**Background**

A specialist maker of air-powered handling equipment sells through automation dealers. Their customers build small assembly machines that pick, hold and place light parts. They need a pneumatic angular two-jaw gripper, in a small and a large size, whose jaws swing together and centre the part. The maker machines metal in small batches and assembles by hand. It cannot carry casting or moulding tools for these numbers.

**Goals** (small / large)

- Payload 0.14 / 0.6 kg, held by friction of 0.2 with a fourfold reserve, 30 mm from the jaw pivots.
- Closing torque 0.48 / 2.04 N m at each jaw at 6 bar.
- Each jaw opens at least 13 degrees from parallel and closes at least 4 degrees past it.
- 180 cycles a minute.
- Dealers can open a unit, regrease it and renew its worn seals with hand tools.

**Constraints** (small / large)

- 1,500 of each size a year.
- At most 50 x 25 x 70 / 75 x 36 x 95 mm (width, thickness, height) over the moving jaws, without air fittings.
- At most 120 / 380 g.
- Filtered air at 1.5 to 7 bar, with a proof pressure of 10.5 bar.
- If one jaw alone is blocked at 7 bar, nothing may bend or break.
- Indoor use, dry, with light dust, up to 60 °C.
- Customers' fingers bolt on with two M3 screws 8 mm apart / two M5 screws 12 mm apart.
- The unit bolts to a machine from below or from behind with M4 / M6 screws, and a replacement returns to the same place.
- It takes M5 air fittings and standard 4 mm round cylinder switches that report open and closed.

**Design reasoning**

**What the jaws ask of the air**

Paired figures read small / large. Held 30 mm from the pivot, 0.48 / 2.04 N m gives 16 / 68 N a jaw. With friction of 0.2 on two faces that carries 6.4 / 27 N, against weights of 1.4 / 5.9 N: a reserve of about 4.6. The torque target therefore covers the payload.

The worst load comes when one jaw is blocked and takes the whole piston force. The rest of the layout must survive that as well as normal gripping.

**One piston, two forked levers**

A central piston moves a cross pin, and each end of the pin swings one jaw. The jaws cannot move separately, so they centre the part. Raising the pin opens them. Closing then uses the rod side of the piston, which has less area: 173 / 412 mm² against 201 / 491 mm². I accept that loss for a direct lever with no linkage.

Bores of 16 / 25 mm pull 104 / 247 N at 6 bar. The next sizes down, 12 / 20 mm with the same rods, pull only 51 / 141 N. They would need levers of 19 / 29 mm and would spread the open jaws to about 58 / 86 mm, over the width limits. With the chosen bores, levers of 12 / 18.5 mm give 0.62 / 2.29 N m before friction.

The forks could stop short of each other, each on its own pin. On the large gripper each fork reaches 3.8 mm past its roller's centre, so each pivot would move out by that much. The body would grow 7.6 mm wider and about 33 g heavier. It would still fit, but with almost no reserve in width or mass. Instead, one fork passes behind the rod and the other in front, and both use the full lever. The left jaw is the right jaw turned half round.

**Setting the angles**

Strokes of 4.7 / 6.4 mm turn each jaw 11.1 / 9.8 degrees either side of mid stroke. A fork square to the finger would open only that far and miss the 13 degrees. The forks are therefore tilted by 6 / 5 degrees, which gives 17.1 / 14.8 degrees out and 5.1 / 4.8 degrees in. They lie level at mid stroke, so the rollers shift only 0.23 / 0.27 mm along them.

**Fork, roller and pin**

At 7 bar each large roller carries 172 N over 3.8 mm of width. The contact pressure is about 745 MPa, which calls for hardened steel on both sides. The jaws are 42CrMo4, milled from flat bar, with hub and fork hardened. The rollers are 100Cr6. A bare pin would slide on that narrow line; the roller moves the sliding to its greased bore, at 172 / (4 x 3.8) = 11 MPa.

With one large jaw blocked, 344 N acts up to 2.57 mm from the fork's weakest section, which is 1.83 mm high and 4.27 mm wide. Bending there is about 370 MPa. The cross pin sees 344 x 2.25 / 6.3 = 123 MPa. Quenched and tempered 42CrMo4 yields at about 750 MPa and the hardened pin higher, so both are acceptable.

With both jaws loaded, the sideways forces on the rod cancel. They leave a small twist, which the rod's flat tongue can take against the forks after 0.2 mm of clearance.

Each jaw turns on a hardened 3 / 4 mm dowel pin, locked by a set screw in each cheek. The pins end 1.8 mm short of the back, so that face stays free for mounting.

**A body cut from a profile**

The large body holds about 64 cm³ of metal. In steel that is 500 g, over the limit by itself; in aluminium 6063 it is about 172 g. An extruded bar supplies the outside and a switch groove in each narrow side. Two grooves let the open and closed switches sit at nearly the same height, since the piston moves only a few millimetres. The bar is sawn, bored, slotted, drilled and hard anodised.

At 10.5 bar the large body's 3 mm wall carries 1.05 x 13 / 3 = 4.6 MPa. On the base, the mouth of the cylinder centres the body and one dowel hole clocks it. The back has two dowel holes.

**Keeping air in and friction low**

The rod seal drops straight into an open seat from below, so it need not be folded into a closed groove. A bronze guide bush is pressed in behind it and keeps it there. The least interference is 0.007 / 0.013 mm. Heating by 40 K takes about 0.002 / 0.003 mm of that, and flattened roughness several microns more, so the small bush may loosen at 60 °C.

Below the bore proper, the wall is 1 mm wider in diameter. The piston seal passes the lower port's drilling there without touching it, then meets a 20 degree ramp. In use it never comes down as far as that ramp.

A nitrile bumper meets only the bush's narrow flange when the jaws are open. That leaves 113 / 274 mm² for the closing air, or 17 / 41 N at 1.5 bar. I estimate breakaway friction at 6 / 9 N. At the other end a boss on the end cap stops the piston and leaves a ring for air around it.

**Turned pieces and bought parts**

The rod is ground stainless 303. Piston and magnet holder are brass, and the end cap is anodised aluminium. Turning suits 1,500 of each and needs no form tooling. Pins, screws, seals, magnet, circlip and check valve are bought.

**Air and switches**

Two M5 ports sit on one side: the upper closes the jaws, the lower opens them. Throttles on the machine's valve hold the piston near 60 mm/s. The large stroke then takes 0.11 s each way, inside the 0.33 s cycle. Only the customer's switches bring cables.

**Assembly and service**

Seal and bush enter from below. The cross pin is wider than the rod's guide, so the rod, with pin and rollers fitted, enters from the slot. Bumper and piston follow from below, with the body upright and the magnet holder lying on the piston, and one screw clamps both to the rod. Then come cap, circlip, jaws, pins and set screws.

For service, the circlip comes out and an M3 screw draws the cap. A hex key frees the piston. A pressed magnet holder would shut in the O-ring between rod and piston, so the holder has 0.04 mm of play and comes off by hand.

**Check against the brief**

- **Torque:** against 0.48 / 2.04 N m, met by calculation on the small gripper but not yet shown on the large. After an estimated 5 / 8 N of seal drag, mid stroke, the weakest point, gives 0.59 / 2.21 N m before pivot friction. The large gripper's drag and friction must be measured before release.
- **Payload reserve:** met, about 4.6 against 4, which needs only 0.41 / 1.77 N m.
- **Angles:** met, 17.1 / 14.8 degrees out and 5.1 / 4.8 degrees in, against 13 and 4. The bumper may yield enough for about one degree more opening.
- **Size:** met, 44.3 x 22.1 x 62.6 / 65.0 x 32.1 x 86.2 mm at the widest and highest jaw positions, within 50 x 25 x 70 / 75 x 36 x 95 mm.
- **Mass:** met. The nominal figures are 100 / 330 g; adding up the pieces gives nearer 109 / 340 g, under 120 / 380 g.
- **Cycle rate:** two large strokes take 0.21 s of the 0.33 s; valve delays and wear are to be tested.
- **Pressure range and proof:** starting at 1.5 bar and sealing at 10.5 bar are to be tested.
- **One jaw blocked:** the calculated stresses are acceptable; to be tested.
- **Temperature:** the small pressed bush's hold at 60 °C is not shown. The changed bush's hold must be worked out for that heat; it and seal life are to be tested.
- **Finger screws, mounting and fittings:** met, with M3 threads 8 mm / M5 threads 12 mm apart, M4 / M6 threads and locating holes in base and back, and M5 ports.
- **Switches:** they fit the grooves. The magnet is 5.0 / 9.5 mm from the groove, so switching, and telling open from closed, is to be tested.
- **Dealer service:** partly missed. Opening and regreasing need only hand tools. Piston and cap seals and the O-ring between rod and piston are easy to renew, but the rod seal sits behind a pressed bush that needs an internal puller. Before release, the bush must be changed so that it comes out and goes back with hand tools. Still to be worked out is its new hold: a thread in the short seat, or a retaining ring in the 2 / 2.5 mm between the cylinder's roof and the magnet holder, without shutting off the closing air.
- **Light dust:** to be tested. The jaw slot is open and the rod has no wiper.
- **Tooling:** no made piece is cast or moulded, but the two body profiles need extrusion dies, whose cost must be quoted.

One hazard stays open and one trade-off remains. On its own, the gripper loses its grip when the air is vented, and the part can fall on someone's hand. Each gripper is therefore supplied with a bought pilot-operated check valve with a hand vent. It goes in the closing line, with its pilot on the opening line, and is kept off the body because the small gripper has only 11 g to spare; the buyer must be asked how long it has to hold, and the valve's holding time and its release at 1.5 bar are to be tested. The valve also traps air in the cylinder, so the instructions say to support the part, shut off and vent the machine's air, and then open the valve's vent before a unit is unbolted or taken apart. Clearances at pivot, roller and fork add up to about 0.25 mm at the jaw tip until the jaws press on a part.

The model does not yet include the change required before release: it still has the pressed bush.

design.py (build123d, millimetres) builds the pieces and their assembly, and ends with product, the parts list, where each made piece names the folder of its shop programs. Its other words: bodies: what moves as one, the first standing still; joins: how the copies of a body hold; joints: a tree, each at 0 in the pose drawn; stops: copies that meet at the end of a range; loops: pins that close a linkage; order: each copy with the way it comes from, and how far; show: about six seconds of the product at work; stands: false if it is held, hung or bolted down; mounted: what a wall, door or bench holds; yearly: how many are made in a year; spec: the ratings, loads, sizes and flows of such a product; drives: what moves each axis; tools: tool points with their payload; tolerances: datums, sizes and fits that matter, by piece.

FILE: design.py
"""Two-jaw angular air grippers, 16 and 25 mm bore.

A double-acting piston lifts a cross pin, and a roller on each end of the pin swings a forked lever jaw.
Air at the lower port opens the jaws; air at the upper port closes them.
"""
import math

from build123d import *


# ---- Sizes common to both grippers
PITCH = {2.5: 0.45, 3: 0.5, 4: 0.7, 5: 0.8, 6: 1.0}  # ISO metric coarse threads
DOWEL_LEAD = {3: 0.5, 4: 0.63}  # ISO 8734
DRILL_POINT = 140
THREAD_MOUTH = 0.2  # countersink at each tapped hole
LEAD_IN = 0.3  # chamfer at bores, spigots and outside edges
EDGE_BREAK = 0.2  # on small bearing faces, which a lead-in would shorten too much
CORNER_R = 0.5  # upright edges of the extrusion
SWITCH_D, SWITCH_MOUTH, SWITCH_INSET = 4.2, 3, 2.4  # C-slot for 4 mm round cylinder switches
SWITCH_LIP_R = 0.4
PORT, PORT_THREAD, PORT_DRILLED = 5, 5, 7  # M5 x 0.8 air ports
SET_SCREW = 3  # M3, ISO 4026
SET_THREAD_SHORT, SET_DRILL_PAST = 0.4, 0.5  # thread and drill end this far from the pivot's centre
PIN_SLIP, PIN_RUN, PIN_PRESS = 0.03, 0.04, 0.03  # bought pins: in the cheeks, in jaws and rollers, in the rod
PIVOT_SUNK = 0.2  # the pivot pins lie this far under the front face
JAW_PLAY, ROD_PLAY, PISTON_PLAY, PILOT_PLAY = 0.06, 0.05, 0.1, 0.04  # taken off the inner piece
CAP_PLAY, CAP_FLOAT = 0.1, 0.15  # across; and along, so that the circlip seats on the thickest flange
MAGNET_PLAY = 0.2  # across and along: the holder never clamps the brittle ring
PULLER, PULLER_THREAD = 3, 3  # blind M3 to draw the cap out by
JAW_BEVEL, JAW_TIP_R = 0.2, 0.3
FORK_GAP, FORK_SPARE = 0.2, 1.2  # fork to tongue; centre pin to the fork's root hole
FORK_RUN_OUT = 0.25  # the drilled root is this much over the roller, for the grinding wheel
ROLLER_FLOAT = 0.3  # end play between tongue and cheek
CENTRE_PIN_SHORT = 0.6  # under the slot's width, so that the pressed pin's ends clear both cheeks
BORE_LEAD, BORE_LEAD_ANGLE = 0.4, 30  # lets the seals into the bore
RELIEF, RELIEF_PAST, RELIEF_ANGLE = 0.5, 0.2, 20  # the bore is wider to just past the opening port's drilling
CAP_STEP = 1  # shoulder of the cap's counterbore
CLIP_SIDE_PLAY = 0.1  # DIN 472 groove
PISTON_SEAL_W, PISTON_GLAND, PISTON_GROOVE = 2.25, 3, 2.5  # Z-profile air piston seal: width, groove depth and width
PISTON_SEAL_PROUD, PISTON_SEAL_STRETCH = 0.2, 0.15  # free, a side: over the bore, and under the groove's root
PISTON_SEAL_RING, PISTON_SEAL_WEB, PISTON_SEAL_CROWN, PISTON_SEAL_BAND = 0.9, 0.9, 0.35, 0.5  # its section
CAP_CORD, CAP_GLAND, CAP_GROOVE, CAP_LAND = 1.5, 1.2, 2, 0.8
ROD_CORD, ROD_GLAND, ROD_CELL = 1, 0.75, 1.4  # O-ring between rod and piston
SEAL_LIP, SEAL_FLOAT = 0.15, 0.2  # free stand-out of each U-cup lip; its room along the groove
SEAL_LAND, ROD_CLEAR = 1, 0.2  # the wall that backs the U-cup; it clears the rod, and so does the piston
BUSH_FLANGE_T = 1  # guide bush
HOLDER_SPIGOT_LEN, HOLDER_END_GAP = 1.5, 0.1  # the holder seats on its flange
SPIGOT_END_GAP = 0.3  # the rod bears on its shoulder, not on its end
BUMPER_STRETCH = 0.2
LABEL_W, LABEL_H, LABEL_R, LABEL_T, LABEL_Z = 19, 14, 1.2, 0.1, 14.3
REAM_STOCK, REAM_SHORT = 0.2, 0.6  # a reamed hole is drilled this much smaller and, if blind, this much deeper
WORK_BAR, TOP_BAR, PROOF_BAR = 6, 7, 10.5
PISTON_SPEED = 60  # mm/s, set by the machine's exhaust throttles; 180 cycles a minute need 40


class Size:
    """The sizes of one gripper. Pairs read (16 mm bore, 25 mm bore); heights are from the base, jaws open."""

    def __init__(s, bore):
        def pair(small, large):
            return small if bore == 16 else large

        # Body
        s.bore = bore
        s.width, s.thick, s.height = pair((34, 22, 45), (52, 32, 60))
        s.slot_w, s.slot_depth = pair((9, 14.5), (14, 21.5))
        s.pivot_x, s.pivot_z, s.pivot_d, s.pivot_mouth = pair((12, 37.5, 3, 3.4), (18.5, 48, 4, 4.6))
        s.port_y, s.close_port_z, s.open_port_z = pair((6, 25.5, 7.5), (9, 30.5, 9))
        s.air_d = pair(1.5, 2)  # drilling from each port to its chamber
        s.air_slant = pair(12, 5)  # the closing port's drilling dips under the roof
        s.seal_od, s.seal_groove = pair((9, 2), (14, 2.5))  # open seat for the rod seal and the guide bush
        s.bush_len, s.bush_flange = pair((4, 11), (6, 17))
        s.bush_press = pair(0.03, 0.04)  # the shank over its H7 seat; pressing closes the bore by about half of this
        s.mount = pair(4, 6)  # M4 or M6 mounting threads
        s.base_x, s.base_y, s.base_thread = pair((12.5, 6.5, 8), (19, 9, 12))
        s.back_x, s.back_z, s.back_thread = pair((11, 17, 6), (18, 24, 10))
        s.dowel_d, s.dowel_depth, s.back_dowel_z = pair((3, 4, 24), (4, 5, 33))  # H7, for the user's ISO 8734 pins
        s.set_screw_len = pair(3, 5)
        s.pivot_len = pair(20, 30)  # the pins end short of the back, which is a mounting face
        s.pivot_end = pair(0.5, 0.4)  # chamfer round each pivot pin's front end
        # Jaw
        s.jaw_t, s.jaw_len = pair((6, 25), (9, 38))
        s.finger, s.finger_end, s.finger_pitch = pair((3, 3, 8), (5, 5, 12))  # M3 or M5 for the user's fingers
        s.fork_tilt = pair(6, 5)  # the fork lies level at mid stroke
        s.arm_h, s.fork_len, s.relief_at = pair((8, 14.2, 7.5), (9.5, 22.3, 11.5))  # lengths from the pivot
        s.root_r, s.heel_r, s.prong_r = pair((2.5, 1.5, 0.8), (3.5, 2, 1))
        # Rod and piston
        s.stroke = pair(4.7, 6.4)
        s.rod_d, s.spigot_d, s.spigot_len = pair((6, 4, 4.5), (10, 7, 5))
        s.tongue_t, s.tongue_below, s.tongue_above = pair((3.4, 4.8, 3), (5, 5.8, 4.5))  # about the centre pin
        s.pin_d, s.roller_d = pair((3, 5), (4, 6))  # centre pin and its two rollers
        s.screw, s.screw_len, s.screw_hole, s.rod_thread = pair((2.5, 6, 2.9, 5), (4, 10, 4.5, 9))  # ISO 4762
        s.head_d, s.head_bore, s.head_depth = pair((4.5, 5, 2.7), (7, 8, 4.2))
        s.piston_land, s.top_land = pair((1.6, 1), (2.4, 1.4))  # under and over the seal
        s.magnet_od, s.magnet_id, s.magnet_t = pair((15, 9, 2.5), (24, 15, 3.5))
        s.holder_t, s.holder_spigot = pair((1.2, 6.5), (1.5, 10))
        s.bumper_d, s.bumper_t = pair((12, 1), (18, 1.5))
        # End cap and DIN 472 circlip
        s.cap_ring = pair(14, 23)  # the O-ring's bore
        s.flange_t, s.stop_d = pair((1, 10), (1.2, 14))
        s.clip_t, s.clip_groove, s.clip_z = pair((1, 20, 1.5), (1.2, 29.4, 2.1))
        s.clip_lug, s.clip_back, s.clip_eye, s.clip_gap = pair((4.1, 2.2, 2, 5), (4.8, 2.9, 2, 5.4))
        # Ratings
        s.grams, s.payload, s.close_torque = pair((100, 0.14, 480), (330, 0.6, 2040))

        # Worked out
        s.floor_z = s.height - s.slot_depth
        s.cheek_y = (s.thick + s.slot_w) / 4
        s.set_reach = s.width / 2 - s.pivot_x
        s.cap_bore = bore + 2 * RELIEF
        s.relief_z = s.open_port_z + s.air_d / 2 + RELIEF_PAST
        s.air_depth = s.width / 2 - math.sqrt((bore / 2) ** 2 - (s.port_y + s.air_d / 2) ** 2) + LEAD_IN
        s.slant_z = s.close_port_z + PORT_DRILLED / 2 * math.tan(math.radians(s.air_slant))  # where it enters the port's mouth
        s.slant_depth = s.air_depth / math.cos(math.radians(s.air_slant))
        s.seal_top = s.floor_z - SEAL_LAND
        s.seal_h = s.seal_groove - SEAL_FLOAT
        s.bush_z = s.seal_top - s.seal_groove - s.bush_len
        s.roof_z = s.bush_z + BUSH_FLANGE_T
        s.jaw_w = s.slot_w - JAW_PLAY
        s.fork_y = s.tongue_t / 2 + FORK_GAP
        s.fork_w = s.roller_d + PIN_RUN
        s.fork_root = s.roller_d + FORK_RUN_OUT
        s.pin_len = s.slot_w - CENTRE_PIN_SHORT
        s.roller_w = (s.slot_w - s.tongue_t) / 2 - ROLLER_FLOAT
        s.roller_y = (s.slot_w + s.tongue_t) / 4
        s.finger_z = [s.jaw_len - s.finger_end - k * s.finger_pitch for k in (0, 1)]
        s.swing = math.degrees(math.atan(s.stroke / 2 / s.pivot_x))  # each way from mid stroke
        s.open_angle = s.fork_tilt + s.swing
        s.pin_z = s.pivot_z + s.stroke / 2
        s.shoulder_z = s.bush_z - s.bumper_t
        s.rod_pin = s.pin_z - s.shoulder_z
        s.rod_top = s.rod_pin + s.tongue_above
        s.holder_z = s.shoulder_z - s.holder_t
        s.crown = s.piston_land + PISTON_GROOVE + s.top_land
        s.piston_h = s.crown + s.magnet_t + MAGNET_PLAY
        s.piston_z = s.holder_z - s.piston_h
        s.cell_top = s.piston_h - HOLDER_SPIGOT_LEN - HOLDER_END_GAP
        s.socket_depth = s.spigot_len - s.holder_t + SPIGOT_END_GAP
        s.counterbore = s.cap_bore + 2 * CAP_STEP
        s.cap_z = s.clip_z + s.clip_t
        s.seat_z = s.cap_z + s.flange_t + CAP_FLOAT
        s.cap_groove_z = s.flange_t + CAP_LAND
        s.cap_rim = s.cap_groove_z + CAP_GROOVE + CAP_LAND
        s.cap_h = s.piston_z - s.stroke - s.cap_z
        s.pull_area = math.pi / 4 * (bore**2 - s.rod_d**2)


SMALL, LARGE = Size(16), Size(25)
STANDS = {SMALL: Pos(-77.5, -27.5, 0) * Rot(0, 0, 2), LARGE: Pos(0, 0, 0)}


# ---- Features that several pieces share
def point_length(d):
    return d / 2 / math.tan(math.radians(DRILL_POINT / 2))


def drilled_depth(thread, depth):
    """A blind tapped hole is drilled three pitches deeper than its thread."""
    return depth + 3 * PITCH[thread]


def ramp(rise, angle):
    """The length of a lead-in that rises so far at that angle."""
    return rise / math.tan(math.radians(angle))


def half_section(points):
    """A closed half section (radius, height) to revolve about Z."""
    with BuildSketch(Plane.XZ) as section:
        with BuildLine():
            Polyline(*points, close=True)
        make_face()
    return section.sketch


def tapped_hole(thread, depth, drilled):
    """The room of a countersunk blind thread, down from the origin."""
    r, core = thread / 2, (thread - PITCH[thread]) / 2
    with BuildPart() as hole:
        revolve(half_section([(0, 0), (r + THREAD_MOUTH, 0), (r, -THREAD_MOUTH), (r, -depth), (core, -depth),
                              (core, -drilled), (0, -drilled - point_length(2 * core))]), Axis.Z)
    return hole.part


def drilling(d, depth):
    """The room of a drilled hole, down from the origin."""
    with BuildPart() as hole:
        revolve(half_section([(0, 0), (d / 2, 0), (d / 2, -depth), (0, -depth - point_length(d))]), Axis.Z)
    return hole.part


def dowel_hole(d, depth):
    """The room of a countersunk blind reamed hole, down from the origin."""
    r, core, drilled = d / 2, (d - REAM_STOCK) / 2, depth + REAM_SHORT
    with BuildPart() as hole:
        revolve(half_section([(0, 0), (r + LEAD_IN, 0), (r, -LEAD_IN), (r, -depth), (core, -depth),
                              (core, -drilled), (0, -drilled - point_length(2 * core))]), Axis.Z)
    return hole.part


def through_hole(d, mouth, length):
    """The room of a hole with a countersink at each end, centred on the origin."""
    r, sink, end = d / 2, (mouth - d) / 2, length / 2
    with BuildPart() as hole:
        revolve(half_section([(0, end), (r + sink, end), (r, end - sink), (r, sink - end), (r + sink, -end), (0, -end)]), Axis.Z)
    return hole.part


# ---- Body
def body_section(s):
    """The extruded section, with a switch groove in each narrow side."""
    with BuildSketch() as section:
        RectangleRounded(s.width, s.thick, CORNER_R)
        with GridLocations(s.width - 2 * SWITCH_INSET, 0, 2, 1):
            Circle(SWITCH_D / 2, mode=Mode.SUBTRACT)
        with GridLocations(s.width, 0, 2, 1):
            Rectangle(2 * SWITCH_INSET, SWITCH_MOUTH, mode=Mode.SUBTRACT)
        fillet([v for v in section.vertices() if math.isclose(abs(v.Y), SWITCH_MOUTH / 2, abs_tol=1e-6)], SWITCH_LIP_R)
    return section.sketch


def cylinder_wall(s):
    """The wall (radius, height) from the base to the roof: circlip groove, cap seat, relief and bore."""
    # The piston seal passes the opening port's drilling in the relief without touching, and is first squeezed on the ramp above it
    mouth, groove, relief, bore = s.counterbore / 2, s.clip_groove / 2, s.cap_bore / 2, s.bore / 2
    groove_top = s.cap_z + CLIP_SIDE_PLAY
    return [(mouth + LEAD_IN, 0), (mouth, LEAD_IN), (mouth, s.clip_z), (groove, s.clip_z), (groove, groove_top), (mouth, groove_top),
            (mouth, s.seat_z), (relief + BORE_LEAD, s.seat_z), (relief, s.seat_z + ramp(BORE_LEAD, BORE_LEAD_ANGLE)),
            (relief, s.relief_z), (bore, s.relief_z + ramp(RELIEF, RELIEF_ANGLE)), (bore, s.roof_z)]


def seal_seat(s):
    """Open toward the cylinder: the rod seal goes straight in, heel first, and the guide bush follows it."""
    seat = s.seal_od / 2
    return [(seat + LEAD_IN, s.roof_z), (seat, s.roof_z + ramp(LEAD_IN, BORE_LEAD_ANGLE)), (seat, s.seal_top)]


def slant_way(s):
    """The way in which the closing port's drilling is drilled."""
    slant = math.radians(s.air_slant)
    return Vector(-math.cos(slant), 0, -math.sin(slant))


def body(s):
    clear = (s.rod_d + ROD_CLEAR) / 2
    rod_way = [(clear, s.seal_top), (clear, s.floor_z - LEAD_IN), (clear + LEAD_IN, s.floor_z)]
    pivot_hole = through_hole(s.pivot_d + PIN_SLIP, s.pivot_mouth, s.thick)
    set_hole = tapped_hole(SET_SCREW, s.set_reach - SET_THREAD_SHORT, s.set_reach + SET_DRILL_PAST)
    port, air_way, slanted_way = tapped_hole(PORT, PORT_THREAD, PORT_DRILLED), drilling(s.air_d, s.air_depth), drilling(s.air_d, s.slant_depth)
    base_hole = tapped_hole(s.mount, s.base_thread, drilled_depth(s.mount, s.base_thread))
    back_hole = tapped_hole(s.mount, s.back_thread, drilled_depth(s.mount, s.back_thread))
    locating_hole = dowel_hole(s.dowel_d, s.dowel_depth)
    with BuildPart() as block:
        with BuildSketch():
            RectangleRounded(s.width, s.thick, CORNER_R)
        extrude(amount=s.height)
        chamfer(block.edges().group_by(Axis.Z)[0] + block.edges().group_by(Axis.Z)[-1], LEAD_IN)
        extrude(body_section(s), amount=s.height, mode=Mode.INTERSECT)
        # Jaw slot, with a lead-in along each cheek
        with BuildSketch(Plane.YZ):
            with Locations((0, s.floor_z)):
                Rectangle(s.slot_w, s.slot_depth, align=(Align.CENTER, Align.MIN))
            with Locations((0, s.height)):
                Trapezoid(s.slot_w + 2 * LEAD_IN, LEAD_IN, 45, rotation=180, align=(Align.CENTER, Align.MIN))
        extrude(amount=s.width / 2, both=True, mode=Mode.SUBTRACT)
        # Cylinder, seat for guide bush and rod seal, and the rod's way into the slot
        revolve(half_section([(0, 0), *cylinder_wall(s), *seal_seat(s), *rod_way, (0, s.floor_z)]), Axis.Z, mode=Mode.SUBTRACT)
        # Pivots, reamed through both cheeks
        with Locations(*[Plane((side * s.pivot_x, 0, s.pivot_z), z_dir=(0, 1, 0)) for side in (1, -1)]):
            add(pivot_hole, mode=Mode.SUBTRACT)
        # A set screw in each end of each cheek
        with Locations(*[Plane((side * s.width / 2, y, s.pivot_z), z_dir=(side, 0, 0)) for side in (1, -1) for y in (s.cheek_y, -s.cheek_y)]):
            add(set_hole, mode=Mode.SUBTRACT)
        # Closing port high at the front, opening port low at the back
        with Locations(*[Plane((s.width / 2, y, z), z_dir=(1, 0, 0)) for y, z in ((-s.port_y, s.close_port_z), (s.port_y, s.open_port_z))]):
            add(port, mode=Mode.SUBTRACT)
        # A drilling from each port to its chamber
        with Locations(Plane((s.width / 2, s.port_y, s.open_port_z), z_dir=(1, 0, 0))):
            add(air_way, mode=Mode.SUBTRACT)
        with Locations(Plane((s.width / 2, -s.port_y, s.slant_z), z_dir=-slant_way(s))):
            add(slanted_way, mode=Mode.SUBTRACT)
        # Mounting threads in the base and the back
        with Locations(*[Plane((side * s.base_x, -side * s.base_y, 0), z_dir=(0, 0, -1)) for side in (1, -1)]):
            add(base_hole, mode=Mode.SUBTRACT)
        with Locations(*[Plane((side * s.back_x, s.thick / 2, s.back_z), z_dir=(0, 1, 0)) for side in (1, -1)]):
            add(back_hole, mode=Mode.SUBTRACT)
        # On its base the body is centred by the counterbore's mouth (H9) and clocked by one dowel; on its back it takes two
        with Locations(Plane((-s.base_x, -s.base_y, 0), z_dir=(0, 0, -1)),
                       *[Plane((side * s.back_x, s.thick / 2, s.back_dowel_z), z_dir=(0, 1, 0)) for side in (1, -1)]):
            add(locating_hole, mode=Mode.SUBTRACT)
    return block.part


# ---- Jaw: the pivot at the origin, the finger along +Z, the fork toward -X
def on_arm(s, along, across=0):
    """The point (x, z) that lies so far out along the arm and so far above its centre line."""
    tilt = math.radians(s.fork_tilt)
    return -along * math.cos(tilt) - across * math.sin(tilt), -along * math.sin(tilt) + across * math.cos(tilt)


def jaw_corners(s):
    """The lever's outline as (x, z, radius), counter-clockwise from the outer tip."""
    half, arm, tilt = s.jaw_t / 2, s.arm_h / 2, math.radians(s.fork_tilt)
    mitre = arm / math.cos(tilt) - half * math.tan(tilt)
    return [(half, s.jaw_len, JAW_TIP_R), (-half, s.jaw_len, JAW_TIP_R), (-half, mitre, s.root_r),
            (*on_arm(s, s.fork_len, arm), s.prong_r), (*on_arm(s, s.fork_len, -arm), s.prong_r), (half, -mitre, s.heel_r)]


def jaw(s):
    corners = jaw_corners(s)
    pivot_hole = through_hole(s.pivot_d + PIN_RUN, s.pivot_d + 2 * LEAD_IN, s.jaw_w)
    finger_hole = through_hole(s.finger, s.finger + 2 * THREAD_MOUTH, s.jaw_t)
    with BuildPart() as lever:
        with BuildSketch(Plane.XZ) as outline:
            Polygon(*[(x, z) for x, z, _ in corners], align=None)
            for x, z, radius in corners:
                fillet(outline.vertices().sort_by_distance((x, z, 0))[0], radius)
        extrude(amount=s.jaw_w / 2, both=True)
        chamfer(lever.edges().group_by(Axis.Y)[0] + lever.edges().group_by(Axis.Y)[-1], JAW_BEVEL)
        # Relief: the rod's tongue and the other jaw's fork pass in front of this fork
        with BuildSketch(Plane.XZ.offset(-s.fork_y)):
            with Locations(Location(on_arm(s, s.relief_at), s.fork_tilt)):
                Rectangle(s.fork_len, 2 * s.arm_h, align=(Align.MAX, Align.CENTER))
        extrude(amount=s.jaw_w, mode=Mode.SUBTRACT)
        # Fork for the centre roller, with a lead-in
        with BuildSketch(Plane.XZ):
            with Locations(Location(on_arm(s, s.pivot_x - FORK_SPARE), s.fork_tilt)):
                Circle(s.fork_root / 2)
                Rectangle(s.fork_len, s.fork_w, align=(Align.MAX, Align.CENTER))
            with Locations(Location(on_arm(s, s.fork_len), s.fork_tilt)):
                Trapezoid(s.fork_w + 2 * LEAD_IN, LEAD_IN, 45, rotation=-90, align=(Align.CENTER, Align.MIN))
        extrude(amount=s.jaw_w, both=True, mode=Mode.SUBTRACT)
        with Locations(Plane.XZ):
            add(pivot_hole, mode=Mode.SUBTRACT)
        with Locations(*[Plane((0, 0, z), z_dir=(1, 0, 0)) for z in s.finger_z]):
            add(finger_hole, mode=Mode.SUBTRACT)
    return lever.part


# ---- Rod: its shoulder on z = 0
def rod(s):
    r, spigot = (s.rod_d - ROD_PLAY) / 2, (s.spigot_d - PILOT_PLAY) / 2
    thread = tapped_hole(s.screw, s.rod_thread, drilled_depth(s.screw, s.rod_thread))
    with BuildPart() as bar:
        revolve(half_section([(0, -s.spigot_len), (spigot - LEAD_IN, -s.spigot_len), (spigot, LEAD_IN - s.spigot_len), (spigot, 0),
                              (r - LEAD_IN, 0), (r, 2 * LEAD_IN), (r, s.rod_top - LEAD_IN), (r - LEAD_IN, s.rod_top), (0, s.rod_top)]), Axis.Z)
        with BuildSketch(Plane.XY.offset(s.rod_pin - s.tongue_below)):  # two flats leave the tongue
            with GridLocations(0, s.tongue_t + s.rod_d, 1, 2):
                Rectangle(s.rod_d, s.rod_d)
        extrude(amount=s.tongue_below + s.tongue_above, mode=Mode.SUBTRACT)
        with Locations(Plane((0, -s.tongue_t / 2, s.rod_pin), z_dir=(0, -1, 0))):  # the centre pin is pressed in from the front
            CounterSinkHole((s.pin_d - PIN_PRESS) / 2, s.pin_d / 2 + LEAD_IN, s.tongue_t, counter_sink_angle=90)
        with Locations(Plane((0, 0, -s.spigot_len), z_dir=(0, 0, -1))):
            add(thread, mode=Mode.SUBTRACT)
    return bar.part


# ---- Turned pieces: outlines run down from the top face as (radius, height)
def piston_outside(s):
    r, spigot = (s.bore - PISTON_PLAY) / 2, (s.magnet_id - MAGNET_PLAY) / 2
    return [(spigot - LEAD_IN, s.piston_h), (spigot, s.piston_h - LEAD_IN), (spigot, s.crown), (r - LEAD_IN, s.crown),
            (r, s.crown - LEAD_IN), (r, LEAD_IN), (r - LEAD_IN, 0)]


def piston_socket(s):
    """The seat of the holder's spigot, under it the O-ring's cell, and under that room for the rod's end."""
    seat, cell, room = s.holder_spigot / 2, s.spigot_d / 2 + ROD_GLAND, (s.spigot_d + ROD_CLEAR) / 2
    cell_z, floor = s.cell_top - ROD_CELL, s.piston_h - s.socket_depth
    return [(seat + LEAD_IN, s.piston_h), (seat, s.piston_h - LEAD_IN), (seat, s.cell_top), (cell + LEAD_IN, s.cell_top),
            (cell, s.cell_top - LEAD_IN), (cell, cell_z), (room, cell_z), (room, floor), (s.screw_hole / 2, floor)]


def piston(s):
    """Its underside on z = 0; it is carried into the bore on a mandrel in the screw head's counterbore."""
    head = s.head_bore / 2
    head_room = [(head + LEAD_IN, 0), (head, LEAD_IN), (head, s.head_depth), (s.screw_hole / 2, s.head_depth)]
    with BuildPart() as disc:
        revolve(half_section([*piston_outside(s), *head_room, *piston_socket(s)[::-1]]), Axis.Z)
        with BuildSketch(Plane.XY.offset(s.piston_land)):  # seal groove
            Circle(s.bore / 2)
            Circle(s.bore / 2 - PISTON_GLAND, mode=Mode.SUBTRACT)
        extrude(amount=PISTON_GROOVE, mode=Mode.SUBTRACT)
    return disc.part


def chamfered_bore(d, bottom, top, edge=LEAD_IN):
    """A through bore with a lead-in at each end, from the bottom up."""
    return [(d / 2 + edge, bottom), (d / 2, bottom + edge), (d / 2, top - edge), (d / 2 + edge, top)]


def holder_outside(s):
    spigot, r, top = (s.holder_spigot - PILOT_PLAY) / 2, s.magnet_od / 2, s.holder_t + HOLDER_SPIGOT_LEN
    return [(spigot - LEAD_IN, top), (spigot, top - LEAD_IN), (spigot, s.holder_t), (r - LEAD_IN, s.holder_t),
            (r, s.holder_t - LEAD_IN), (r, LEAD_IN), (r - LEAD_IN, 0)]


def magnet_holder(s):
    """Its bumper face on z = 0. Slipped into the piston and clamped by the piston screw, it shuts magnet and O-ring in, and its bore pilots the rod."""
    with BuildPart() as disc:
        revolve(half_section([*holder_outside(s), *chamfered_bore(s.spigot_d, 0, s.holder_t + HOLDER_SPIGOT_LEN)]), Axis.Z)
    return disc.part


def bush_outside(s):
    shank, flange = (s.seal_od + s.bush_press) / 2, s.bush_flange / 2
    return [(shank - EDGE_BREAK, s.bush_len), (shank, s.bush_len - ramp(EDGE_BREAK, BORE_LEAD_ANGLE)), (shank, BUSH_FLANGE_T),
            (flange, BUSH_FLANGE_T), (flange, EDGE_BREAK), (flange - EDGE_BREAK, 0)]


def guide_bush(s):
    """Its stop face on z = 0. It guides the rod on the greased side of the seal, keeps the seal in and stops the bumper."""
    with BuildPart() as sleeve:
        revolve(half_section([*bush_outside(s), *chamfered_bore(s.rod_d, 0, s.bush_len)]), Axis.Z)
    return sleeve.part


def centre_roller(s):
    """Turns on the centre pin and rolls in one jaw's fork."""
    with BuildPart() as ring:
        with BuildSketch():
            Circle(s.roller_d / 2)
            Circle((s.pin_d + PIN_RUN) / 2, mode=Mode.SUBTRACT)
        extrude(amount=s.roller_w)
        chamfer(ring.edges().filter_by(GeomType.CIRCLE), EDGE_BREAK)
    return ring.part


def cap_outside(s):
    stop, r, flange = s.stop_d / 2, (s.cap_bore - CAP_PLAY) / 2, (s.counterbore - CAP_PLAY) / 2
    return [(stop - LEAD_IN, s.cap_h), (stop, s.cap_h - LEAD_IN), (stop, s.cap_rim), (r - LEAD_IN, s.cap_rim), (r, s.cap_rim - LEAD_IN),
            (r, s.flange_t), (flange - THREAD_MOUTH, s.flange_t), (flange, s.flange_t - THREAD_MOUTH), (flange, 0)]


def end_cap(s):
    """Its boss stops the piston and leaves the air a way under it; its square edge bears on the circlip."""
    puller = tapped_hole(PULLER, PULLER_THREAD, drilled_depth(PULLER, PULLER_THREAD))
    with BuildPart() as plug:
        revolve(half_section([(0, s.cap_h), *cap_outside(s), (0, 0)]), Axis.Z)
        with BuildSketch(Plane.XY.offset(s.cap_groove_z)):  # O-ring groove
            Circle(s.cap_bore / 2)
            Circle(s.cap_bore / 2 - CAP_GLAND, mode=Mode.SUBTRACT)
        extrude(amount=CAP_GROOVE, mode=Mode.SUBTRACT)
        with Locations(Plane((0, 0, 0), z_dir=(0, 0, -1))):
            add(puller, mode=Mode.SUBTRACT)
    return plug.part


# ---- Die-cut pieces
def bumper(s):
    """Cushions the opening stroke. It meets only the bush's narrow flange, so the closing air stands all round it."""
    with BuildPart() as washer:
        with BuildSketch():
            Circle(s.bumper_d / 2)
            Circle((s.rod_d - BUMPER_STRETCH) / 2, mode=Mode.SUBTRACT)
        extrude(amount=s.bumper_t)
    return washer.part


def make_label():
    with BuildPart() as film:
        with BuildSketch():
            RectangleRounded(LABEL_W, LABEL_H, LABEL_R)
        extrude(amount=LABEL_T)
    return film.part


def make_body_16():
    return body(SMALL)


def make_body_25():
    return body(LARGE)


def make_jaw_16():
    return jaw(SMALL)


def make_jaw_25():
    return jaw(LARGE)


def make_rod_16():
    return rod(SMALL)


def make_rod_25():
    return rod(LARGE)


def make_piston_16():
    return piston(SMALL)


def make_piston_25():
    return piston(LARGE)


def make_magnet_holder_16():
    return magnet_holder(SMALL)


def make_magnet_holder_25():
    return magnet_holder(LARGE)


def make_guide_bush_16():
    return guide_bush(SMALL)


def make_guide_bush_25():
    return guide_bush(LARGE)


def make_centre_roller_16():
    return centre_roller(SMALL)


def make_centre_roller_25():
    return centre_roller(LARGE)


def make_end_cap_16():
    return end_cap(SMALL)


def make_end_cap_25():
    return end_cap(LARGE)


def make_bumper_16():
    return bumper(SMALL)


def make_bumper_25():
    return bumper(LARGE)


# ---- Bought parts
def make_pivot_pin(s):
    """ISO 8734; the end that goes in first on z = 0."""
    r, lead = s.pivot_d / 2, DOWEL_LEAD[s.pivot_d]
    with BuildPart() as pin:
        with Locations((0, 0, lead)):
            Cylinder(r, s.pivot_len - lead, align=(Align.CENTER, Align.CENTER, Align.MIN))
        chamfer(pin.edges().sort_by(Axis.Z)[-1], s.pivot_end)  # the end that is struck
        Cone(r - lead * math.tan(math.radians(15)), r, lead, align=(Align.CENTER, Align.CENTER, Align.MIN))
    return pin.part


def make_centre_pin(s):
    """A flat-ended needle roller; its middle on z = 0."""
    with BuildPart() as pin:
        Cylinder(s.pin_d / 2, s.pin_len)
        fillet(pin.edges().filter_by(GeomType.CIRCLE), EDGE_BREAK)
    return pin.part


def make_set_screw(length):
    """ISO 4026 with a 1.5 mm socket; its top face on z = 0."""
    with BuildPart() as screw:
        Cylinder(SET_SCREW / 2, length, align=(Align.CENTER, Align.CENTER, Align.MAX))
        chamfer(screw.edges().sort_by(Axis.Z)[0], 0.12 * SET_SCREW)
        with BuildSketch():
            RegularPolygon(SET_SCREW / 4, 6, major_radius=False)
        extrude(amount=-0.4 * length, mode=Mode.SUBTRACT)
    return screw.part


def make_piston_screw(s):
    """ISO 4762; the face under its head on z = 0."""
    with BuildPart() as screw:
        Cylinder(s.head_d / 2, s.screw, align=(Align.CENTER, Align.CENTER, Align.MIN))
        Cylinder(s.screw / 2, s.screw_len, align=(Align.CENTER, Align.CENTER, Align.MAX))
        rims = screw.edges().filter_by(GeomType.CIRCLE).sort_by(Axis.Z)
        chamfer([rims[0], rims[-1]], 0.1 * s.screw)
        with BuildSketch(Plane.XY.offset(s.screw)):
            RegularPolygon(round(0.8 * s.screw) / 2, 6, major_radius=False)
        extrude(amount=-0.55 * s.screw, mode=Mode.SUBTRACT)
    return screw.part


def make_o_ring(bore, cord):
    """Drawn free."""
    with BuildPart() as ring:
        Torus((bore + cord) / 2, cord / 2)
    return ring.part


def make_piston_seal(s):
    """Double-acting, drawn free: a slanted web springs the outer ring lightly against the bore; its middle on z = 0."""
    inner, outer = s.bore / 2 - PISTON_GLAND - PISTON_SEAL_STRETCH, s.bore / 2 + PISTON_SEAL_PROUD
    side, band, crown, ring = PISTON_SEAL_W / 2, PISTON_SEAL_BAND / 2, PISTON_SEAL_CROWN, PISTON_SEAL_RING
    half = [(inner + crown, -side), (inner, -band), (inner, band), (inner + crown, side), (inner + ring, side),
            (inner + ring, PISTON_SEAL_WEB - side), (outer - ring, side)]
    with BuildPart() as seal:
        revolve(half_section([*half, *[(inner + outer - r, -z) for r, z in half]]), Axis.Z)
    return seal.part


def make_rod_seal(s):
    """U-cup, drawn free: its heel on z = 0, its lips down toward the pressure."""
    inner, outer, h = s.rod_d / 2, s.seal_od / 2, s.seal_h
    middle, wall = (inner + outer) / 2, (outer - inner) / 3
    with BuildPart() as seal:
        revolve(half_section([(inner + SEAL_LIP, 0), (outer - SEAL_LIP, 0), (outer - SEAL_LIP, -0.3 * h), (outer + SEAL_LIP, -0.8 * h),
                              (outer, -h), (outer - wall, -h), (middle, -h / 2), (inner + wall, -h), (inner, -h),
                              (inner - SEAL_LIP, -0.8 * h), (inner + SEAL_LIP, -0.3 * h)]), Axis.Z)
    return seal.part


def make_magnet(s):
    """Magnetised along its axis."""
    with BuildPart() as ring:
        with BuildSketch():
            Circle(s.magnet_od / 2)
            Circle(s.magnet_id / 2, mode=Mode.SUBTRACT)
        extrude(amount=s.magnet_t)
        fillet(ring.edges().filter_by(GeomType.CIRCLE), LEAD_IN)
    return ring.part


def make_circlip(s):
    """DIN 472, sprung into its groove."""
    outer = s.clip_groove / 2
    reach, across = outer - s.clip_lug + s.clip_eye, s.clip_gap / 2 + s.clip_eye
    turn = math.asin(across / reach)
    with BuildPart() as ring:
        with BuildSketch() as flat:
            Circle(outer + s.clip_back)
            with Locations((0, -0.2 * s.clip_back)):  # the ring thins toward its lugs
                Circle(outer - 0.8 * s.clip_back, mode=Mode.SUBTRACT)
            with Locations(Rot(0, 0, math.degrees(turn)) * Pos(-s.clip_gap / 4, -outer)):
                Rectangle(2 * s.clip_eye + s.clip_gap / 2, 2 * s.clip_lug)
            mirror(about=Plane.YZ)
            Circle(outer, mode=Mode.INTERSECT)
            Rectangle(s.clip_gap, 2 * outer, align=(Align.CENTER, Align.MAX), mode=Mode.SUBTRACT)
            fillet(flat.vertices(), 0.2 * s.clip_back)
            with Locations(*[(side * across, -reach * math.cos(turn)) for side in (-1, 1)]):
                Circle(s.clip_eye / 2, mode=Mode.SUBTRACT)
        extrude(amount=s.clip_t)
    return ring.part


# ---- Where the copies stand. The left side is the right side turned half round.
SIDES = (Rot(0, 0, 0), Rot(0, 0, 180))


def on_axis(s, z):
    return STANDS[s] * Pos(0, 0, z)


def jaw_places(s):
    return [STANDS[s] * side * Pos(s.pivot_x, 0, s.pivot_z) * Rot(0, s.open_angle, 0) for side in SIDES]


def pivot_places(s):
    return [STANDS[s] * Pos(side * s.pivot_x, PIVOT_SUNK + s.pivot_len - s.thick / 2, s.pivot_z) * Rot(90, 0, 0) for side in (1, -1)]


def centre_pin_place(s):
    return STANDS[s] * Pos(0, 0, s.pin_z) * Rot(90, 0, 0)


def roller_places(s):
    return [STANDS[s] * side * Pos(0, s.roller_y + s.roller_w / 2, s.pin_z) * Rot(90, 0, 0) for side in SIDES]


def set_screw_places(s):
    x = s.pivot_x + s.pivot_d / 2 + s.set_screw_len
    return [STANDS[s] * side * Pos(x, y, s.pivot_z) * Rot(0, 90, 0) for side in SIDES for y in (-s.cheek_y, s.cheek_y)]


def label_place(s):
    return STANDS[s] * Pos(0, -s.thick / 2, LABEL_Z) * Rot(90, 0, 0)


if __name__ == "__main__":
    L, S, label = LARGE, SMALL, make_label()
    jaw_25, roller_25, pivot_25, set_screw_25 = make_jaw_25(), make_centre_roller_25(), make_pivot_pin(L), make_set_screw(L.set_screw_len)
    jaw_16, roller_16, pivot_16, set_screw_16 = make_jaw_16(), make_centre_roller_16(), make_pivot_pin(S), make_set_screw(S.set_screw_len)
    assembly = Compound(children=[
        on_axis(L, 0) * make_body_25(),  # Body 25-1
        *[place * jaw_25 for place in jaw_places(L)],  # Jaw 25
        *[place * pivot_25 for place in pivot_places(L)],  # Pivot pin 25
        *[place * set_screw_25 for place in set_screw_places(L)],  # Set screw 25
        on_axis(L, L.shoulder_z) * make_rod_25(),  # Rod 25-1
        centre_pin_place(L) * make_centre_pin(L),  # Centre pin 25-1
        *[place * roller_25 for place in roller_places(L)],  # Centre roller 25
        on_axis(L, L.seal_top) * make_rod_seal(L),  # Rod seal 25-1
        on_axis(L, L.bush_z) * make_guide_bush_25(),  # Guide bush 25-1
        on_axis(L, L.shoulder_z) * make_bumper_25(),  # Bumper 25-1
        on_axis(L, L.shoulder_z) * Rot(180, 0, 0) * make_magnet_holder_25(),  # Magnet holder 25-1
        on_axis(L, L.piston_z + L.crown) * make_magnet(L),  # Magnet 25-1
        on_axis(L, L.piston_z + L.cell_top - ROD_CELL / 2) * make_o_ring(L.spigot_d, ROD_CORD),  # Rod O-ring 25-1
        on_axis(L, L.piston_z) * make_piston_25(),  # Piston 25-1
        on_axis(L, L.piston_z + L.piston_land + PISTON_GROOVE / 2) * make_piston_seal(L),  # Piston seal 25-1
        on_axis(L, L.piston_z + L.head_depth) * Rot(180, 0, 0) * make_piston_screw(L),  # Piston screw 25-1
        on_axis(L, L.cap_z) * make_end_cap_25(),  # End cap 25-1
        on_axis(L, L.cap_z + L.cap_groove_z + CAP_GROOVE / 2) * make_o_ring(L.cap_ring, CAP_CORD),  # Cap O-ring 25-1
        on_axis(L, L.clip_z) * make_circlip(L),  # Circlip 25-1
        label_place(L) * label,  # Label-1
        on_axis(S, 0) * make_body_16(),  # Body 16-1
        *[place * jaw_16 for place in jaw_places(S)],  # Jaw 16
        *[place * pivot_16 for place in pivot_places(S)],  # Pivot pin 16
        *[place * set_screw_16 for place in set_screw_places(S)],  # Set screw 16
        on_axis(S, S.shoulder_z) * make_rod_16(),  # Rod 16-1
        centre_pin_place(S) * make_centre_pin(S),  # Centre pin 16-1
        *[place * roller_16 for place in roller_places(S)],  # Centre roller 16
        on_axis(S, S.seal_top) * make_rod_seal(S),  # Rod seal 16-1
        on_axis(S, S.bush_z) * make_guide_bush_16(),  # Guide bush 16-1
        on_axis(S, S.shoulder_z) * make_bumper_16(),  # Bumper 16-1
        on_axis(S, S.shoulder_z) * Rot(180, 0, 0) * make_magnet_holder_16(),  # Magnet holder 16-1
        on_axis(S, S.piston_z + S.crown) * make_magnet(S),  # Magnet 16-1
        on_axis(S, S.piston_z + S.cell_top - ROD_CELL / 2) * make_o_ring(S.spigot_d, ROD_CORD),  # Rod O-ring 16-1
        on_axis(S, S.piston_z) * make_piston_16(),  # Piston 16-1
        on_axis(S, S.piston_z + S.piston_land + PISTON_GROOVE / 2) * make_piston_seal(S),  # Piston seal 16-1
        on_axis(S, S.piston_z + S.head_depth) * Rot(180, 0, 0) * make_piston_screw(S),  # Piston screw 16-1
        on_axis(S, S.cap_z) * make_end_cap_16(),  # End cap 16-1
        on_axis(S, S.cap_z + S.cap_groove_z + CAP_GROOVE / 2) * make_o_ring(S.cap_ring, CAP_CORD),  # Cap O-ring 16-1
        on_axis(S, S.clip_z) * make_circlip(S),  # Circlip 16-1
        label_place(S) * label,  # Label-2
    ])


# ---- The product
def at(s, x, y, z):
    """A point of one gripper, in the product's frame."""
    return list((STANDS[s] * Pos(x, y, z)).position)


def way(s, x, y, z):
    """A direction of one gripper, in the product's frame."""
    return list((STANDS[s] * Pos(x, y, z)).position - STANDS[s].position)


def copy(s, piece, k=1):
    return f"{piece} {s.bore}-{k}"


def jaws(s):
    """Each jaw's copy number, joint and side."""
    return [(1, f"right jaw {s.bore}", 1), (2, f"left jaw {s.bore}", -1)]


def rollers(s):
    """The same for the roller in each jaw's fork: the right jaw's lies behind the tongue."""
    return [(k, joint.replace("jaw", "roller"), side) for k, joint, side in jaws(s)]


def grip_point(s, k):
    """On the gripping face, at the outer finger screw."""
    return list((jaw_places(s)[k - 1] * Pos(-s.jaw_t / 2, 0, s.finger_z[0])).position)


def pull(s, bar):
    """The closing force on the piston, N."""
    return round(s.pull_area * bar / 10)


def stall(s):
    """The force at a jaw's outer finger screw when the top pressure opens it against the work, N."""
    return round(math.pi / 4 * s.bore**2 * TOP_BAR / 10 / 2 * s.pivot_x / s.finger_z[0])


def pieces(s):
    def made(name, material, finish):
        return {f"{name} {s.bore}": {"folder": f"{name} {s.bore}".lower().replace(" ", "_"), "material": material, "finish": finish}}

    def bought(name, sold_as, **words):
        return {f"{name} {s.bore}": {"bought": sold_as, **words}}

    def pin(name, sold_as, d, length):
        return bought(name, sold_as, material="hardened steel, 60 HRC",
                      finish="#85868a steel", grams=round(0.00785 * math.pi / 4 * d**2 * length, 2))

    nitrile = {"material": "rubber NBR", "finish": "black rubber"}
    return {
        **made("Body", "aluminium 6063-T6", "satin anodised aluminium"),
        **made("Jaw", "alloy steel 42CrMo4", "blackened steel"),
        **made("Rod", "stainless steel 303", "stainless steel"),
        **made("Centre roller", "bearing steel 100Cr6", "ground steel"),
        **made("Guide bush", "phosphor bronze", "bronze"),
        **made("Piston", "brass C360", "brass"),
        **made("Magnet holder", "brass C360", "brass"),
        **made("End cap", "aluminium 6061-T6", "satin anodised aluminium"),
        **made("Bumper", "rubber NBR", "black rubber"),
        **pin("Pivot pin", f"hardened dowel pin {s.pivot_d} m6 x {s.pivot_len}, steel, ISO 8734", s.pivot_d, s.pivot_len),
        # DIN 5402-3 diameters and grade, ordered to length
        **pin("Centre pin", f"needle roller {s.pin_d} x {s.pin_len:g}, flat ends, grade G2, hardened steel", s.pin_d, s.pin_len),
        **bought("Set screw", f"ISO4026 M{SET_SCREW}x{s.set_screw_len}", finish="blackened steel"),
        **bought("Piston screw", f"ISO4762 M{s.screw}x{s.screw_len}", finish="blackened steel"),
        **bought("Rod O-ring", f"ORING {s.spigot_d}x{ROD_CORD}", **nitrile),
        **bought("Cap O-ring", f"ORING {s.cap_ring}x{CAP_CORD}", **nitrile),
        **bought("Piston seal", f"pneumatic piston seal {s.bore} x {s.bore - 2 * PISTON_GLAND} x {PISTON_SEAL_W}, NBR Z-profile, greased, 12 bar", **nitrile),
        **bought("Rod seal", f"pneumatic rod seal {s.rod_d} x {s.seal_od} x {s.seal_h:g}, NBR u-cup, greased, 16 bar", **nitrile),
        **bought("Magnet", f"ring magnet {s.magnet_od} x {s.magnet_id} x {s.magnet_t}, magnetised along, bonded neodymium",
                 material="neodymium magnet", finish="dark grey", grams=round(0.006 * math.pi / 4 * (s.magnet_od**2 - s.magnet_id**2) * s.magnet_t, 1)),
        **bought("Circlip", f"bore circlip DIN 472 {s.counterbore} x {s.clip_t}, groove {s.clip_groove} x {s.clip_t + CLIP_SIDE_PLAY:g}",
                 material="spring steel", finish="blackened spring steel", flexible=True),
    }


def bodies(s):
    moving = ("Piston", "Rod", "Centre pin", "Bumper", "Magnet holder", "Magnet", "Rod O-ring", "Piston seal", "Piston screw")
    return {f"piston {s.bore}": [copy(s, piece) for piece in moving], **{joint: [copy(s, "Jaw", k)] for k, joint, _ in jaws(s)},
            **{joint: [copy(s, "Centre roller", k)] for k, joint, _ in rollers(s)}}


def joins(s, label):
    return [
        [copy(s, "Centre pin"), copy(s, "Rod"), "press"],  # the cheeks also keep it in
        [copy(s, "Guide bush"), copy(s, "Body"), "press"],  # the bumper drives it onto its flange, and the air stands on both its ends
        [copy(s, "Bumper"), copy(s, "Rod"), "press"],  # the rubber is only stretched over the rod
        # Medium thread locker, which a hex key undoes; piston screw M2.5 at 0.45 N m, M4 at 1.8 N m, set screws at 0.3 N m
        [copy(s, "Piston screw"), copy(s, "Rod"), "glue"],
        *[[copy(s, "Set screw", k), copy(s, "Body"), "glue"] for k in (1, 2, 3, 4)],
        [label, copy(s, "Body"), "glue"],  # self-adhesive
    ]


def tolerances(s):
    """Only its press fit holds the guide bush, and the rod seal behind it: the shank is gauged to stay tight when warm."""
    shank = [(s.seal_od + s.bush_press) / 2, 0, (BUSH_FLANGE_T + s.bush_len) / 2]
    return {f"Guide bush {s.bore}": {"features": [{"at": shank, "size": "js7", "ra": 0.8}]}}


def joints(s):
    # The bumper gives 0.2 to 0.3 under pressure and lets each jaw open one degree more; the ranges end where it touches
    slide = {"name": f"piston {s.bore}", "type": "slide", "on": "frame", "moves": f"piston {s.bore}",
             "at": at(s, 0, 0, s.piston_z), "axis": [0, 0, 1], "range": [-s.stroke, 0]}
    pivots = [{"name": joint, "type": "hinge", "on": "frame", "moves": joint, "at": at(s, side * s.pivot_x, 0, s.pivot_z),
               "axis": way(s, 0, side, 0), "range": [-2 * s.swing, 0]} for _, joint, side in jaws(s)]
    idlers = [{"name": joint, "type": "hinge", "on": f"piston {s.bore}", "moves": joint, "at": at(s, 0, side * s.roller_y, s.pin_z),
               "axis": way(s, 0, side, 0)} for _, joint, side in rollers(s)]
    return [slide, *pivots, *idlers]


def forks(s):
    return [{"type": "slot", "between": [joint, roller], "at": at(s, 0, side * s.roller_y, s.pin_z),
             "axis": way(s, 0, 1, 0), "along": way(s, -side * s.pivot_x, 0, s.stroke / 2)}
            for (_, joint, side), (_, roller, _) in zip(jaws(s), rollers(s))]


def order(s, label):
    def put(piece, direction, travel, k=1):
        return {"put": [copy(s, piece, k)], "from": way(s, *direction), "travel": travel}

    def put_group(name, direction):
        return {"put": [f"@{name} {s.bore}"], "from": way(s, *direction), "travel": s.height}

    def group(name, first, *steps):
        return {"group": f"{name} {s.bore}", "steps": [{"put": [copy(s, first)]}, *steps]}

    # Lithium soap grease, NLGI 2, goes on as each piece is fitted: bore, seals, guide bush, rod, rollers, forks, pivots and cheeks.
    up, down, front, tilt = (0, 0, 1), (0, 0, -1), (0, -1, 0), math.radians(s.swing)
    return [
        put("Body", up, s.height),
        put("Rod seal", down, s.height),
        put("Guide bush", down, s.height),
        group("rod", "Rod", put("Centre pin", front, s.thick), *[put("Centre roller", (0, side, 0), s.slot_w, k) for k, _, side in rollers(s)]),
        put_group("rod", up),
        put("Bumper", down, s.height),
        group("piston", "Piston", put("Piston seal", up, s.bore), put("Rod O-ring", up, s.bore), put("Magnet", up, s.bore), put("Magnet holder", up, s.bore)),
        put_group("piston", down),
        put("Piston screw", down, s.height),
        group("cap", "End cap", put("Cap O-ring", up, s.bore)),
        put_group("cap", down),
        put("Circlip", down, s.bore),
        *[put("Jaw", (side * math.cos(tilt), 0, -math.sin(tilt)), s.width * 0.6, k) for k, _, side in jaws(s)],
        *[put("Pivot pin", front, s.thick + 2, k) for k in (1, 2)],
        *[put("Set screw", (side, 0, 0), 10, k) for k, side in ((1, 1), (2, 1), (3, -1), (4, -1))],
        {"put": [label], "from": way(s, *front), "travel": 10},
    ]


def air_ways(s):
    """From the mouth of each port to its chamber."""
    mouth, ring = s.width / 2 - 1, (s.bore + s.bumper_d) / 4
    return [{"of": "air", "bar": TOP_BAR, "bore": 1, "in": at(s, mouth, -s.port_y, s.close_port_z), "out": at(s, -ring, 0, s.bush_z)},
            {"of": "air", "bar": TOP_BAR, "bore": 1, "in": at(s, mouth, s.port_y, s.open_port_z), "out": at(s, -ring, 0, s.open_port_z + 1)}]


BOTH = (LARGE, SMALL)
product = {
    "name": "Two-jaw angular air grippers, 16 and 25 mm bore",
    "yearly": 1500,
    "pieces": {**pieces(LARGE), **pieces(SMALL), "Label": {"folder": "label", "material": "PET", "finish": "white plastic"}},
    "bodies": {"frame": [copy(s, "Body") for s in BOTH], **bodies(LARGE), **bodies(SMALL)},
    "joins": [*joins(LARGE, "Label-1"), *joins(SMALL, "Label-2")],
    "tolerances": {**tolerances(LARGE), **tolerances(SMALL)},
    "joints": [joint for s in BOTH for joint in joints(s)],
    "loops": [fork for s in BOTH for fork in forks(s)],
    "stops": [stop for s in BOTH for stop in (
        {"joint": f"piston {s.bore}", "at": 0, "between": [copy(s, "Bumper"), copy(s, "Guide bush")]},
        {"joint": f"piston {s.bore}", "at": -s.stroke, "between": [copy(s, "Piston"), copy(s, "End cap")]})],
    # Supply: filtered air, 1.5 to 7 bar, from the machine's 5/2 valve to the two M5 ports. There is no electric part inside;
    # the magnet trips the user's 24 V switches in the side grooves. Ratings are pressure times area on the weaker, closing stroke;
    # the greased seals take about 5 N (16 mm) and 8 N (25 mm) of that. At 1.5 bar the air starts the piston off its bumper
    # with at least 17 N and 41 N, against about 6 N and 9 N of breakaway friction. Without air the grip is lost,
    # unless the check valve supplied with each gripper sits in the closing line.
    "drives": [{"joint": f"piston {s.bore}", "by": [copy(s, "Body"), copy(s, "Piston")], "rated": pull(s, WORK_BAR),
                "peak": pull(s, TOP_BAR), "speed": PISTON_SPEED, "brake": False} for s in BOTH],
    "tools": [{"on": copy(s, "Jaw"), "at": grip_point(s, 1), "payload_kg": s.payload} for s in BOTH],
    "stands": False,  # in use each body is bolted to a wrist or slide
    "mounted": [copy(s, "Body") for s in BOTH],
    "order": [*order(SMALL, "Label-2"), *order(LARGE, "Label-1")],
    "show": [
        {"move": {"piston 25": -LARGE.stroke}, "seconds": 1},
        {"move": {"piston 16": -SMALL.stroke}, "seconds": 1},
        {"move": {"piston 25": 0, "piston 16": 0}, "seconds": 1},
        {"move": {"piston 25": -LARGE.stroke, "piston 16": -SMALL.stroke}, "seconds": 0.7},
        {"move": {"piston 25": 0}, "seconds": 0.7},
        {"move": {"piston 25": -LARGE.stroke, "piston 16": 0}, "seconds": 0.8},
        {"move": {"piston 25": 0}, "seconds": 0.8},
    ],
    "spec": {
        "grams": sum(s.grams for s in BOTH),
        "mates": [[copy(s, piece), f"M{thread}"] for s in BOTH for piece, thread in (("Body", PORT), ("Body", s.mount), ("Jaw", s.finger))],
        "work": [{"drive": f"piston {s.bore}", "by": "fluid", "out": joint, "travel": 2 * s.swing, "newtons": s.close_torque,
                  "rated": pull(s, WORK_BAR)} for s in BOTH for _, joint, _ in jaws(s)],
        "loads": [*[{"in": copy(s, "Body"), "bar": PROOF_BAR} for s in BOTH],
                  *[{"on": copy(s, "Jaw", k), "newtons": stall(s), "way": way(s, -side, 0, 0),
                     "at": grip_point(s, k)} for s in BOTH for k, _, side in jaws(s)]],
        "flows": [flow for s in BOTH for flow in air_ways(s)],
    },
}
